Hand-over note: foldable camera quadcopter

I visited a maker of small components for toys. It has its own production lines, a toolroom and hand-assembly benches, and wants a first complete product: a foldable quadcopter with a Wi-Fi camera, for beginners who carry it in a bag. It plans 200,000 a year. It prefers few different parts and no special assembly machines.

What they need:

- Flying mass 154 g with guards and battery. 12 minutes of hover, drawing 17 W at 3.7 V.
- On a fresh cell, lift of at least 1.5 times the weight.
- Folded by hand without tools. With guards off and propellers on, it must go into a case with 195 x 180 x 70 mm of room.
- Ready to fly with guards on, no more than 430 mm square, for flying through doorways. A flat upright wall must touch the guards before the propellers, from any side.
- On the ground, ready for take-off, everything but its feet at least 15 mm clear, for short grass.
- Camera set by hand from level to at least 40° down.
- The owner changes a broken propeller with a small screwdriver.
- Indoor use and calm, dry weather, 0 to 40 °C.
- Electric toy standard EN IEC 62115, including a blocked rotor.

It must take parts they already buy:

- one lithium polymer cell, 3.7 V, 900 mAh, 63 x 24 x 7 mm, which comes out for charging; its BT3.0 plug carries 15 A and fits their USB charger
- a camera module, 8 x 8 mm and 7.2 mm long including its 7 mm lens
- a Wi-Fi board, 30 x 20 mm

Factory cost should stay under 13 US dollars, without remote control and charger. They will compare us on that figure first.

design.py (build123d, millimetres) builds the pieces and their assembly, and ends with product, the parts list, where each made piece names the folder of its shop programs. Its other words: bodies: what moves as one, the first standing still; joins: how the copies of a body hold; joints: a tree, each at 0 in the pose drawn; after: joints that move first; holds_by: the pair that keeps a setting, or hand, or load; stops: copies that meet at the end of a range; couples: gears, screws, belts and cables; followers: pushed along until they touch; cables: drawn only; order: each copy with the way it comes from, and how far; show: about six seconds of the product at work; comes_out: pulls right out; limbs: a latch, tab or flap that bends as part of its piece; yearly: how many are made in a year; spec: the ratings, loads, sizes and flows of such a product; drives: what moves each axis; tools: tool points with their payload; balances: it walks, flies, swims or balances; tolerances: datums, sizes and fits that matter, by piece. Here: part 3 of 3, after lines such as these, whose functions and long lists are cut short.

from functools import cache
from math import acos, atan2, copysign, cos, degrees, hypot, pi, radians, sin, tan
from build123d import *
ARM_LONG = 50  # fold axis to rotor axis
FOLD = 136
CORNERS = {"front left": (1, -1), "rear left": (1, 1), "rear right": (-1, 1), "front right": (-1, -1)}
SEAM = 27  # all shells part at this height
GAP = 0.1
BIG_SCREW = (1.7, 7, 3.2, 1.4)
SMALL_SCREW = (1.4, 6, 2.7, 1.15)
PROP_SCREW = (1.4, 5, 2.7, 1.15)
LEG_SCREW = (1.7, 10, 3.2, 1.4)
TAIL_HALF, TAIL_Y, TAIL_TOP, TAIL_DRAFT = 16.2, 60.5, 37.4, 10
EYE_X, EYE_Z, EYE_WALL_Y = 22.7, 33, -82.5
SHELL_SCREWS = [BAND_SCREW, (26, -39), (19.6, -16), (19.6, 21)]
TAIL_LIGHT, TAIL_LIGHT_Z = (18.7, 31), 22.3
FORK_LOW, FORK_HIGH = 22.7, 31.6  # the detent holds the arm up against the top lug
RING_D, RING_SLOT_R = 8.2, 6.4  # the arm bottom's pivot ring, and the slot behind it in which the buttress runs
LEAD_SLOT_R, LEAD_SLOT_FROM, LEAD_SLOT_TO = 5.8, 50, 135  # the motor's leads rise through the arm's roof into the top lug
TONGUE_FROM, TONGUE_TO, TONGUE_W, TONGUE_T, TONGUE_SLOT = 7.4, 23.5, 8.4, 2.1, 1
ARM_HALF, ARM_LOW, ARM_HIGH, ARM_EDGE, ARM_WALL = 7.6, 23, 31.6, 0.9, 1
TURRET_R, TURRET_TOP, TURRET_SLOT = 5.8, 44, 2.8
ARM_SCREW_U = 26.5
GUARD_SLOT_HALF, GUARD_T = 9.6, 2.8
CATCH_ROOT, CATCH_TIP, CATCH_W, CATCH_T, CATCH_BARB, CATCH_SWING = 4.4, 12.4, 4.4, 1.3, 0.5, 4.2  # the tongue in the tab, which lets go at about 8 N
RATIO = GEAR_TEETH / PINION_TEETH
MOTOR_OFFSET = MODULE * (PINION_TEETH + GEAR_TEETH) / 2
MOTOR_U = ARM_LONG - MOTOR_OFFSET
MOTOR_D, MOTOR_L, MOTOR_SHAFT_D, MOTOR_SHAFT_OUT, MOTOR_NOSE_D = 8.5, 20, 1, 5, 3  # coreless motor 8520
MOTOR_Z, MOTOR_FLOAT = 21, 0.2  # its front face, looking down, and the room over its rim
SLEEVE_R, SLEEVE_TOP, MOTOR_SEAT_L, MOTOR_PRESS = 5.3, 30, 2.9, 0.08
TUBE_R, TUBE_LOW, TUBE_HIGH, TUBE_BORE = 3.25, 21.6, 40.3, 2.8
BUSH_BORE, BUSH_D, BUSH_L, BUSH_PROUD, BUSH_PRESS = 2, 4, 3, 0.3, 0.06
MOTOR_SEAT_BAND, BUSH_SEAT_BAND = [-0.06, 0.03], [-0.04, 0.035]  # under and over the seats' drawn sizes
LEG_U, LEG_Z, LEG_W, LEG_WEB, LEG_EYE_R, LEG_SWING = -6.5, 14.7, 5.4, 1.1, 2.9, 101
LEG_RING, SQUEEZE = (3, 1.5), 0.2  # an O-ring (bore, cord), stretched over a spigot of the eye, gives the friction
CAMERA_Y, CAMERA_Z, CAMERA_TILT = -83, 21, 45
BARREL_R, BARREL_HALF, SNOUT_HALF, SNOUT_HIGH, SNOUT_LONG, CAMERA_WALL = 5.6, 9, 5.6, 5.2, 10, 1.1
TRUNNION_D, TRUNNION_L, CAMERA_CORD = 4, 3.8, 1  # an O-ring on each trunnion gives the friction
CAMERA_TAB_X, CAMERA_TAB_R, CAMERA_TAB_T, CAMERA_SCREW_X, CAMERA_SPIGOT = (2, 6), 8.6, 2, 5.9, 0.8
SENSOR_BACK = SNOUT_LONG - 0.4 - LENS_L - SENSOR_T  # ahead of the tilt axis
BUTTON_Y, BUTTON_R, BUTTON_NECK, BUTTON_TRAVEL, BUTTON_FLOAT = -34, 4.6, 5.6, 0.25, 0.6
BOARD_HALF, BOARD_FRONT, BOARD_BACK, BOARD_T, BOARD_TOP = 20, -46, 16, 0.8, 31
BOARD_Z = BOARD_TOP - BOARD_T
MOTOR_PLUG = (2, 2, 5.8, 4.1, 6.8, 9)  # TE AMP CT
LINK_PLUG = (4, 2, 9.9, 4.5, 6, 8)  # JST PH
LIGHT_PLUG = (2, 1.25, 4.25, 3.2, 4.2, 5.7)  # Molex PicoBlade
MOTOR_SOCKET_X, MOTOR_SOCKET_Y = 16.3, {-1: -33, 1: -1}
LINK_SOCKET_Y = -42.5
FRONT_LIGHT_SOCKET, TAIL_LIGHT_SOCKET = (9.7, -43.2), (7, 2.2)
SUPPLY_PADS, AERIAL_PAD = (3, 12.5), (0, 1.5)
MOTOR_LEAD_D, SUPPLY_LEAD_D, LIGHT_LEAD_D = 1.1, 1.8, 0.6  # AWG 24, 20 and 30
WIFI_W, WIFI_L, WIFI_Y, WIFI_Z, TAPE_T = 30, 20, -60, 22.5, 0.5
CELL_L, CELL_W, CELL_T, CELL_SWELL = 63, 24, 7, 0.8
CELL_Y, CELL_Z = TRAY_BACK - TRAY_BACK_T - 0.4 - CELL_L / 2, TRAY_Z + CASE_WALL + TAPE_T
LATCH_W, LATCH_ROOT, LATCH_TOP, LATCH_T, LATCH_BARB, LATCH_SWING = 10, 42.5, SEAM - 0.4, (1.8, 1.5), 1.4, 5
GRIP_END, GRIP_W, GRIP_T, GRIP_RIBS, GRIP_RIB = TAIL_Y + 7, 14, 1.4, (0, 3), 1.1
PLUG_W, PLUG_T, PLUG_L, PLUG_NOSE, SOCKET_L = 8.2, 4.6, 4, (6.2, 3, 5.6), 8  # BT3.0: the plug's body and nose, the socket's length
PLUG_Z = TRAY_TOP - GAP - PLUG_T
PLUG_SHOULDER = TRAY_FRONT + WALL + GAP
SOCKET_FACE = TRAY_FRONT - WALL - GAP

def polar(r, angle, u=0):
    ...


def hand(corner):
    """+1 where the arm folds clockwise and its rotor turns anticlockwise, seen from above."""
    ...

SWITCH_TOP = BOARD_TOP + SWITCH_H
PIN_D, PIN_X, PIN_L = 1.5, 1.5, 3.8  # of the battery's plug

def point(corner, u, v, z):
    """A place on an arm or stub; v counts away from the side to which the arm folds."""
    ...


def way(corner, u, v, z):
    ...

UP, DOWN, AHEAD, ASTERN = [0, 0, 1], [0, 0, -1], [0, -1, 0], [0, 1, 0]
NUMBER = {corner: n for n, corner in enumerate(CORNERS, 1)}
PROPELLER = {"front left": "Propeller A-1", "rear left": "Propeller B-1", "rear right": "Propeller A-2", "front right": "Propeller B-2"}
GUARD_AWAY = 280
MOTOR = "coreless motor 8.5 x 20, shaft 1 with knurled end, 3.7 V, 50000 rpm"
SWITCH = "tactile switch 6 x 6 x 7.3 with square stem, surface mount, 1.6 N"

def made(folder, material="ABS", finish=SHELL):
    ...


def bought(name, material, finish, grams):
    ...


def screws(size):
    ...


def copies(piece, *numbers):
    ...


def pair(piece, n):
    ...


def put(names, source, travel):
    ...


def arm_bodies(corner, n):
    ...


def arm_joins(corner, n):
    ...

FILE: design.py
def arm_joints(corner, n):
    arm, turn = f"{corner} arm", [0, 0, hand(corner)]
    return [
        {"name": f"{corner} fold", "type": "hinge", "on": "body", "moves": arm, "at": point(corner, 0, 0, SEAM), "axis": [0, 0, -hand(corner)], "range": [0, FOLD],
         "holds_by": [f"Arm bottom-{n}", "Lower shell-1"],
         "after": {f"{corner} guard": GUARD_AWAY}},  # the guard doesn't lock the arm, but must be off for the last part of its swing
        {"name": f"{corner} rotor", "type": "hinge", "on": arm, "moves": f"{corner} rotor", "at": point(corner, ARM_LONG, 0, SEAM), "axis": turn},
        {"name": f"{corner} motor", "type": "hinge", "on": arm, "moves": f"{corner} motor", "at": point(corner, MOTOR_U, 0, MOTOR_Z), "axis": turn},
        {"name": f"{corner} guard", "type": "slide", "on": arm, "moves": f"{corner} guard", "at": point(corner, ARM_LONG + 9, 0, SEAM + GUARD_T / 2), "axis": way(corner, 1, 0, 0),
         "range": [0, GUARD_AWAY], "comes_out": True, "holds_by": [f"Guard-{n}", f"Arm bottom-{n}"]},
        {"name": f"{corner} leg", "type": "hinge", "on": "body", "moves": f"{corner} leg", "at": point(corner, LEG_U, 0, LEG_Z), "axis": way(corner, 0, -hand(corner), 0),
         "range": [0, LEG_SWING], "lifted": True, "holds_by": [f"Leg ring-{n}", "Lower shell-1"]},
    ]


def arm_steps(corner, n):
    return [
        {"group": f"{corner} shaft", "steps": [put(f"Rotor shaft-{n}", UP, 1), put(f"Main gear-{n}", UP, 32)]},
        {"group": f"{corner} motor", "steps": [put([f"Motor can-{n}", f"Motor shaft-{n}"], UP, 1), put(f"Pinion-{n}", DOWN, 6)]},
        {"group": f"{corner} drive", "steps": [put(f"Motor frame-{n}", UP, 1), put(f"Bush-{2 * n - 1}", DOWN, 6), put(f"Bush-{2 * n}", UP, 6),
                                               put(f"@{corner} shaft", DOWN, 30), put(f"Adapter-{n}", UP, 8), put(f"@{corner} motor", UP, 26)]},
        {"group": f"{corner} arm", "steps": [put(f"Arm bottom-{n}", UP, 1), put(f"@{corner} drive", UP, 15), put(f"Arm top-{n}", UP, 30),
                                             put([f"Arm screw-{n}", *pair("Pod screw", n)], DOWN, 25)]},
        {"group": f"{corner} leg", "steps": [put(f"Leg-{n}", UP, 1), put(f"Leg ring-{n}", way(corner, 0, -hand(corner), 0), 4)]},
    ]


def motor_lead(corner, n, side, colour):
    """From the brush cap down the turret's window and along the arm; round the outer side of the pivot ring, up into the top lug, and through the stub to its plug.
    Side 1 is the upper lead along arm and stub and the lower one over the board, where it ends nearer the stub; plus, red or white, is pin 1 of every plug.
    As the arm folds, the leads wind round the lug's boss, on a radius of 4 mm, and draw 11 of the 17 mm of slack from their bight in the stub."""
    arm, (sx, sy), off = f"{corner} arm", CORNERS[corner], side * (MOTOR_LEAD_D + GAP) / 2
    low, high, r = SEAM + 1.6 + off, FORK_HIGH + 1.3 + off, (RING_D / 2 + LEAD_SLOT_R) / 2
    plug_top = [sx * MOTOR_SOCKET_X, MOTOR_SOCKET_Y[sy] + sy * side * MOTOR_PLUG[1] / 2, BOARD_TOP + MOTOR_PLUG[5]]
    on_arm = [((MOTOR_U + 2, 2 * off, MOTOR_Z + MOTOR_L - 0.4), (-1, 0, 0.8)), ((MOTOR_U - 2.7, off, TURRET_TOP - 1.75), (-1, 0, 0)), ((MOTOR_U - 6.1, off, TURRET_TOP - 5.2), (0, 0, -1)),
              ((MOTOR_U - 6.1, off + 0.6, ARM_HIGH + 0.5), (0, 0.2, -1)), ((ARM_SCREW_U + 2.5, 3 + off, SEAM + 1), (-1, 0.4, 0)), ((ARM_SCREW_U - 9, 4.4, low), (-1, 0, 0)),
              ((*polar(r + 2.5, 30), low), (-1, 0.1, 0)), ((*polar(r, 90), (low + high) / 2), (-1, 0, 0.7)), ((*polar(r, LEAD_SLOT_TO), high), (-1, -1, 0.2))]
    on_stub = [((-6.2, -0.5, high), (-0.5, -1, 0)), ((-12, -5.5, high), (-1, 0, 0)), ((-16.3, 0, high), (0, 1, 0)), ((-20.6, 5.5, high - 0.5), (-1, 0, -0.1)), ((-25, 0, high - 1.5), (0, -1, -0.1)), ((-30, -5, high - 1.5), (-1, 0, 0.2))]
    inboard = {-1: [(19.5, -42.5, 39.5, -0.6, 0.3, 1), (16.6, -37.6, 44.2, -0.1, 1, 0)], 1: [(16, 31, 35, -0.5, -1, 0.3), (14.3, 21, 38.5, 0, -1, 0.3), (14.6, 4.4, 44.3, 0.25, -1, 0)]}[sy]
    return {"d": MOTOR_LEAD_D, "finish": colour, "through": [
        *[[arm, point(corner, *at), way(corner, *to)] for at, to in on_arm], *[["body", point(corner, *at), way(corner, *to)] for at, to in on_stub],
        *[["body", [sx * x, y, z - off], [sx * dx, dy, dz]] for x, y, z, dx, dy, dz in inboard], ["body", plug_top, DOWN]]}


def wire(d, colour, *through, body="body"):
    return {"d": d, "finish": f"{colour} pvc", "through": [[step[2] if len(step) > 2 else body, list(step[0]), list(step[1])] for step in through]}

def light_leads(side, pole, colour):
    (x, y), off, top = FRONT_LIGHT_SOCKET, pole * LIGHT_PLUG[1] / 2, BOARD_TOP + LIGHT_PLUG[5]
    front = wire(LIGHT_LEAD_D, colour, ((side * EYE_X + pole * 1.25, EYE_WALL_Y + 5, EYE_Z), ASTERN), ((side * 17.5 + off, -74.1, EYE_Z + 3), (-side, 0.4, 0.4)), ((side * 13 + off, -66, EYE_Z + 4), (-side * 0.2, 1, 0.1)),
                 ((side * x + off, y - 3, top + 3), ASTERN), ((side * x + off, y, top), DOWN))
    x, y = TAIL_LIGHT_SOCKET
    tail = wire(LIGHT_LEAD_D, colour, ((side * TAIL_LIGHT[0], TAIL_LIGHT[1] + pole * 1.25, TAIL_LIGHT_Z + 5), UP), ((side * 11 + off, 24, SEAM + 6), (-side * 0.4, -1, 0.3)),
                ((side * x + off, y + 3, top + 3), AHEAD), ((side * x + off, y, top), DOWN))
    return [front, tail]


def supply_leads(side, colour):
    """The socket's leads are soldered to the board on the bench; the cell's lie inside the pack."""
    (x, y), z, back, bend = SUPPLY_PADS, PLUG_Z + PLUG_T / 2, SOCKET_FACE - SOCKET_L, 3 * SUPPLY_LEAD_D
    return [wire(SUPPLY_LEAD_D, colour, ((side * PIN_X, back, z), AHEAD), ((side * 2, back - bend, z + bend), UP), ((side * x, back, z + 2 * bend), ASTERN),
                 ((side * x, y - bend - 1, BOARD_Z - bend - 1), ASTERN), ((side * x, y, BOARD_Z), UP)),
            wire(SUPPLY_LEAD_D, colour, ((side * PIN_X, CELL_Y - CELL_L / 2, z), AHEAD), ((side * PIN_X, PLUG_SHOULDER + PLUG_L, z), AHEAD), body="battery")]


EACH = list(NUMBER.items())
FOUR = list(NUMBER.values())

product = {
    "name": "Folding camera quadcopter",
    "yearly": 200000,
    "pieces": {
        "Lower shell": made("lower_shell"), "Hood": made("hood"), "Canopy": made("canopy"), "Nose band": made("nose_band"),
        "Button cap": made("button_cap"), "Battery tray": made("battery_tray"), "Battery lid": made("battery_lid"), "Camera half": made("camera_half"),
        "Arm top": made("arm_top"), "Arm bottom": made("arm_bottom"), "Leg": made("leg", finish="#24262a plastic"),
        "Motor frame": made("motor_frame", "acetal (POM)", "black plastic"),
        "Main gear": made("main_gear", "acetal (POM)", "white plastic"), "Pinion": made("pinion", "PA6", "white plastic"),
        "Rotor shaft": made("rotor_shaft", "stainless steel 420", "steel"), "Adapter": made("adapter", "acetal (POM)", "white plastic"),
        "Propeller A": made("propeller_a", "PP"), "Propeller B": made("propeller_b", "PP"), "Hub cap": made("hub_cap", finish="chrome"),
        "Guard": made("guard", "PP"), "Flight board": made("flight_board", "FR4", "green"),
        "Shell screw": screws(BIG_SCREW), "Pivot screw": screws(BIG_SCREW), "Leg screw": screws(LEG_SCREW),
        "Arm screw": screws(SMALL_SCREW), "Pod screw": screws(SMALL_SCREW), "Propeller screw": screws(PROP_SCREW), "Camera screw": screws(SMALL_SCREW),
        "Board screw": {**bought("flanged tapping screw 1.4 x 6 for plastics, flange 4", "steel", "blackened steel", 0.13),
                        "threads": [{"male": True, "d": SMALL_SCREW[0], "pitch": -0.63, "from": [0, 0, 0], "to": [0, 0, -SMALL_SCREW[1]]}]},
        "Leg ring": {"bought": f"ORING {LEG_RING[0]}x{LEG_RING[1]}"}, "Camera ring": {"bought": f"ORING {TRUNNION_D}x{CAMERA_CORD}"},
        "Bush": bought("sintered bronze bush 2 x 4 x 3, oiled", "sintered bronze", "bronze", 0.19),
        "Motor can": bought(MOTOR, "steel, nickel plated", "nickel", 5.47), "Motor shaft": bought(MOTOR, "stainless steel", "steel", 0.18),
        "Switch body": bought(SWITCH, "pa6", "black plastic", 0.25), "Switch plunger": bought(SWITCH, "pom", "grey plastic", 0.08),
        "Front light": {"bought": "LED 3", "finish": "clear"}, "Tail light": {"bought": "LED 3", "finish": "red plastic"},
        "Camera module": bought("camera module 720p, 120 degree lens, 8 x 8, with flat cable, 3.3 V 0.2 W", "plastic and glass", "black plastic", 0.6),
        "WiFi board": bought("Wi-Fi video module 30 x 20, 2.4 GHz, 3.7 V 0.9 W, with lead and aerial", "FR4", "blue plastic", 2),
        "Cell": bought("lithium polymer pouch cell 702463, 3.7 V, 900 mAh, 25 C, with protection board and thermistor", "foil pouch, lithium polymer", "silver foil", 21),
        "Battery plug": bought("battery plug BT3.0, 2 poles, 15 A", "pa6", "white plastic", 0.4),
        "Battery socket": bought("battery socket BT3.0, 2 poles, 15 A", "pa6", "white plastic", 0.4),
        "Motor socket": bought("board socket TE AMP CT 292161-2, 2 poles, 4 A", "pa6", "white plastic", 0.14),
        "Motor plug": bought("cable plug TE AMP CT 179228-2, 2 poles, 4 A", "pa6", "white plastic", 0.1),
        "Light socket": bought("board socket Molex PicoBlade 53047-0210, 2 poles, 1 A", "pa6", "white plastic", 0.05),
        "Light plug": bought("cable plug Molex PicoBlade 51021-0200, 2 poles, 1 A", "pa6", "white plastic", 0.03),
        "Link socket": bought("board socket JST B4B-PH-K, 4 poles, 2 A", "pa6", "white plastic", 0.2),
        "Link plug": bought("cable plug JST PHR-4, 4 poles, 2 A", "pa6", "white plastic", 0.15),
        "Aerial": bought("wire aerial 2.4 GHz, 31 mm, insulated solid copper", "copper", "grey plastic", 0.07),
        "Damper": bought("silicone washer 3 x 4.6 x 1", "silicone", "black rubber", 0.01),
        "Tape": bought("double-sided foam tape 20 x 14 x 0.5", "foam", "white foam", 0.03),
        "Barometer foam": bought("self-adhesive open-cell foam cap 6 x 6 x 4", "foam", "black foam", 0.01),
    },
    "bodies": {
        "body": [],
        **{name: members for corner, n in EACH for name, members in arm_bodies(corner, n).items()},
        "camera": [*pair("Camera half", 1), *pair("Camera screw", 1), *pair("Camera ring", 1), "Camera module-1"],
        "button": ["Button cap-1", "Switch plunger-1"],
        "battery": ["Battery tray-1", "Battery lid-1", "Cell-1", "Battery plug-1", "Tape-2"],
    },
    "joins": [
        *[join for corner, n in EACH for join in arm_joins(corner, n)],
        ["Button cap-1", "Switch plunger-1", "rests"],
        ["Camera module-1", "Camera half-1", "glue"],  # a dab of neutral-cure silicone on the ribs behind the sensor; the halves close round it with play
        ["Switch body-1", "Flight board-1", "solder"], ["Link socket-1", "Flight board-1", "solder"], ["Aerial-1", "Flight board-1", "solder"], ["Link plug-1", "Link socket-1", "press"],
        ["Barometer foam-1", "Flight board-1", "glue"], ["Tape-1", "Lower shell-1", "glue"], ["WiFi board-1", "Tape-1", "glue"],
        *[[name, "Nose band-1", "glue"] for name in pair("Front light", 1)], *[[name, "Lower shell-1", "glue"] for name in pair("Tail light", 1)],
        ["Battery socket-1", "Lower shell-1", "snap"], ["Battery lid-1", "Battery tray-1", "glue"], ["Tape-2", "Battery tray-1", "glue"], ["Cell-1", "Tape-2", "glue"],
    ],
    "joints": [
        *[joint for corner, n in EACH for joint in arm_joints(corner, n)],
        {"name": "camera tilt", "type": "hinge", "on": "body", "moves": "camera", "at": [0, CAMERA_Y, CAMERA_Z], "axis": [1, 0, 0], "range": [0, CAMERA_TILT], "holds_by": ["Camera ring-1", "Lower shell-1"]},
        {"name": "power button", "type": "slide", "on": "body", "moves": "button", "at": [0, BUTTON_Y, SWITCH_TOP], "axis": DOWN, "range": [0, BUTTON_TRAVEL], "holds_by": ["Switch body-1", "Switch plunger-1"]},
        {"name": "battery", "type": "slide", "on": "body", "moves": "battery", "at": [0, CELL_Y, PLUG_Z], "axis": ASTERN, "range": [0, TAIL_Y - PLUG_SHOULDER + PLUG_NOSE[2]], "comes_out": True,
         "after": {"battery latch": LATCH_SWING}, "holds_by": ["Battery lid-1", "Canopy-1"]},
    ],
    "limbs": [
        {"name": "battery latch", "of": "Battery lid-1", "box": [[-LATCH_W / 2 - 0.5, LATCH_ROOT + GAP, LATCH_TOP - LATCH_T[0] - 0.4], [LATCH_W / 2 + 0.5, GRIP_END + 1, LATCH_TOP + 2]],
         "at": [0, LATCH_ROOT, LATCH_TOP - LATCH_T[0] / 2], "axis": [-1, 0, 0], "range": [0, LATCH_SWING]},
        *[{"name": f"{corner} detent", "of": f"Arm bottom-{n}", "box": [[TONGUE_FROM - 0.5, -TONGUE_W / 2 - 0.5, ARM_LOW - 1.5], [TONGUE_TO, TONGUE_W / 2 + 0.5, ARM_LOW + TONGUE_T + 0.3]],
           "at": point(corner, TONGUE_TO, 0, ARM_LOW + TONGUE_T / 2), "axis": way(corner, 0, hand(corner), 0), "range": [0, 4]} for corner, n in EACH],
        *[{"name": f"{corner} catch", "of": f"Guard-{n}", "box": [[CATCH_ROOT + GAP, -CATCH_W / 2 - 0.5, SEAM - 1], [CATCH_TIP + 0.5, CATCH_W / 2 + 0.5, SEAM + CATCH_T + 0.3]],
           "at": point(corner, ARM_LONG + CATCH_ROOT, 0, SEAM + CATCH_T / 2), "axis": way(corner, 0, -hand(corner), 0), "range": [0, CATCH_SWING]} for corner, n in EACH],
    ],
    "followers": [follower for corner, n in EACH for follower in (
        {"joint": f"{corner} detent", "between": [f"{corner} detent", "Lower shell-1"], "toward": -1},
        {"joint": f"{corner} catch", "between": [f"{corner} catch", f"Arm bottom-{n}"], "toward": -1})],
    "stops": [
        *[stop for corner, n in EACH for stop in (
            {"joint": f"{corner} fold", "at": 0, "between": [f"Arm bottom-{n}", "Lower shell-1"]},
            {"joint": f"{corner} fold", "at": FOLD, "between": [f"Arm bottom-{n}", "Lower shell-1"]},
            {"joint": f"{corner} leg", "at": LEG_SWING, "between": [f"Leg-{n}", "Lower shell-1"]})],
        {"joint": "battery", "at": 0, "between": ["Battery tray-1", "Lower shell-1"]},
        {"joint": "battery latch", "at": LATCH_SWING, "between": ["battery latch", "Battery tray-1"]},
        {"joint": "camera tilt", "at": 0, "between": ["Camera half-1", "Lower shell-1"]},
        {"joint": "camera tilt", "at": CAMERA_TILT, "between": ["Camera half-1", "Hood-1"]},
    ],
    "couples": [{"follows": f"{corner} motor", "drive": f"{corner} rotor", "ratio": -RATIO, "between": [f"Pinion-{n}", f"Main gear-{n}"]} for corner, n in EACH],
    # Each motor, 0.34 ohm, 0.7 mN m an ampere and 0.13 A idle, drives through 5.3 : 1 gears at 90 %: 2.4 A at the rated torque, and 3.6 A at the peak.
    # A rotor takes 6.2 mN m and lifts 0.585 N at 6,300 rpm. With 0.045 ohm in cell and plug, 0.006 in the common transistor, and 0.08 in each motor's leads, plug, switch and shunt, the four lift
    # 2.84 N at 4.2 V, 2.44 N at 3.8 V and 2.15 N at 3.5 V: 1.63, 1.4 and 1.23 times the weight with guards. They hover at 5,450 rpm, on 78 % throttle.
    "drives": [{"joint": f"{corner} rotor", "by": [f"Motor can-{n}", f"Motor shaft-{n}"], "rated": 0.0075, "peak": 0.0115, "speed": 37800} for corner, n in EACH],
    "tools": [{"on": "Camera module-1", "at": [0, CAMERA_Y - SNOUT_LONG, CAMERA_Z], "payload_kg": 0}],
    "tolerances": {"Motor frame": {"features": [{"at": [-MOTOR_OFFSET, (MOTOR_D - MOTOR_PRESS) / 2, MOTOR_Z + MOTOR_SEAT_L / 2], "size": MOTOR_SEAT_BAND},
                                                *[{"at": [0, (BUSH_D - BUSH_PRESS) / 2, z], "size": BUSH_SEAT_BAND} for z in (TUBE_LOW + BUSH_L / 2, TUBE_HIGH - BUSH_L / 2)]]}},
    "balances": True,
    # Rails: VBAT, 3.7 V from the cell (22 A) through the pack's 15 A plug and two AWG 20 leads: 5.1 A in hover, 10 A at full throttle, 14.8 A at the peak; +3V0, 40 mA from the regulator U5.
    # Motors: VBAT through the common transistor Q8, which Q9 drives; each switched low side by Q1 to Q4, through the 4 A plugs J2 to J5 and a pair of AWG 24 leads along each arm. They have no brakes or encoders.
    # Pin 1 of each of these plugs is VBAT behind Q8. The amplifiers U6 to U9 read each motor's current at its shunt, R23 to R26.
    # The controller holds it to 3.6 A; one that stays there for 0.3 s is blocked, and all four are cut.
    # Lights: VBAT through a resistor and a plug each, switched by Q5. Wi-Fi board: VBAT, 0.3 A, switched by Q6 and Q7, and a serial line, through J6; it feeds the camera by a flat cable.
    # Gyroscope, accelerometer, barometer and radio sit on the flight board. The stop command, or a lost link, lets the gates' pull-downs cut all four motors, at Q1 to Q4 and again at Q8.
    "cables": [
        *[motor_lead(corner, n, side, f"{colour} pvc") for corner, n in EACH for side, colour in zip((1, -1), ("red", "blue") if hand(corner) < 0 else ("black", "white"))],
        *[lead for side in (1, -1) for pole, colour in ((1, "red"), (-1, "black")) for lead in light_leads(side, pole, colour)],
        *supply_leads(1, "red"), *supply_leads(-1, "black"),
        *[wire(0.7, colour, ((x, LINK_SOCKET_Y, BOARD_TOP + LINK_PLUG[5]), UP), ((x, LINK_SOCKET_Y - 4.5, BOARD_TOP + LINK_PLUG[5] + 3.5), AHEAD),
               ((x, WIFI_Y + WIFI_L / 2 - 2, BOARD_TOP + LINK_PLUG[5] - 3), DOWN), ((x, WIFI_Y + WIFI_L / 2 - 2, WIFI_Z + 0.8), DOWN))
          for x, colour in zip((-3, -1, 1, 3), ("red", "black", "yellow", "white"))],
        wire(0.2, "orange", ((0, CAMERA_Y - SENSOR_BACK, CAMERA_Z), ASTERN, "camera"), ((0, CAMERA_Y + CAMERA_TAB_R, CAMERA_Z), ASTERN, "camera"),
             ((0, WIFI_Y - WIFI_L / 2 - 2.2, WIFI_Z + 2.5), (0, 0.5, 1)), ((0, WIFI_Y - WIFI_L / 2 + 0.25, WIFI_Z + 1.6), ASTERN)),
        # the Wi-Fi board's own aerial
        wire(0.8, "grey", ((WIFI_W / 2 - 2, WIFI_Y + 5, WIFI_Z + 0.8), UP), ((WIFI_W / 2 - 8, WIFI_Y - 1, WIFI_Z + 15), (-1, -0.5, 0)), ((-6, WIFI_Y - 5, WIFI_Z + 15), (-1, 0, 0))),
    ],
    "order": [
        *[step for corner, n in EACH for step in arm_steps(corner, n)],
        {"group": "camera", "steps": [put("Camera half-1", UP, 1), put("Camera module-1", UP, 8), put("Camera half-2", UP, 8), put("Camera screw-1", DOWN, 10), put("Camera screw-2", UP, 10),
                                      put("Camera ring-1", [1, 0, 0], 5), put("Camera ring-2", [-1, 0, 0], 5)]},
        {"group": "board", "steps": [put("Flight board-1", UP, 1), put(["Switch body-1", "Switch plunger-1"], UP, 5),
                                     put([*copies("Motor socket", *FOUR), *copies("Light socket", *FOUR), "Link socket-1", "Barometer foam-1", "Aerial-1"], UP, 10), put("Button cap-1", UP, 6)]},
        {"group": "nose", "steps": [put("Nose band-1", UP, 1), put(pair("Front light", 1), ASTERN, 8)]},
        {"group": "battery", "steps": [put("Battery tray-1", UP, 1), put(["Tape-2", "Battery plug-1"], UP, 16), put("Cell-1", UP, 16), put("Battery lid-1", UP, 10)]},
        put("Lower shell-1", UP, 1),
        *[step for corner, n in EACH for step in (put(f"@{corner} leg", DOWN, 15), put(f"Leg screw-{n}", way(corner, 0, CORNERS[corner][1], 0), 14))],
        put(["Tape-1", *pair("Tail light", 1), *copies("Damper", *FOUR)], UP, 22),
        put("WiFi board-1", UP, 12), put("@camera", UP, 18),
        put("Battery socket-1", UP, 22), put("@board", UP, 10), put(copies("Board screw", *FOUR), UP, 25),  # the socket comes hanging on the board's leads
        *[put(f"@{corner} arm", UP, 35) for corner in CORNERS],
        put([*copies("Motor plug", *FOUR), "Link plug-1"], UP, 7),
        put("@nose", UP, 15), put(copies("Light plug", *FOUR), UP, 5), put("Canopy-1", UP, 30), put("Hood-1", UP, 30),
        put(copies("Pivot screw", *FOUR), UP, 12), put(copies("Shell screw", *range(1, 2 * len(SHELL_SCREWS) + 1)), DOWN, 25),
        put("@battery", ASTERN, 86),
        put(list(PROPELLER.values()), UP, 12), put(copies("Propeller screw", *FOUR), UP, 12), put(copies("Hub cap", *FOUR), UP, 5),
        *[put(f"Guard-{n}", way(corner, 1, 0, 0), 20) for corner, n in EACH],
    ],
    "show": [
        {"move": {f"{corner} leg": LEG_SWING for corner in CORNERS}, "seconds": 1},
        {"move": {"power button": BUTTON_TRAVEL, "camera tilt": CAMERA_TILT}, "seconds": 0.7},
        {"light": True, "seconds": 0.3},
        {"move": {"power button": 0, **{f"{corner} rotor": 1440 for corner in CORNERS}}, "seconds": 3, "steady": True},
        {"move": {"camera tilt": 0, **{f"{corner} leg": 0 for corner in CORNERS}}, "seconds": 0.7},
        *[{"move": {f"{corner} fold": angle for corner in CORNERS if hand(corner) == side}, "seconds": 0.6} for side in (-1, 1) for angle in (FOLD / 2, 0)],
    ],
    "spec": {"grams": 154, "volts": 3.7, "watts": 17, "run_hours": 0.2},
}
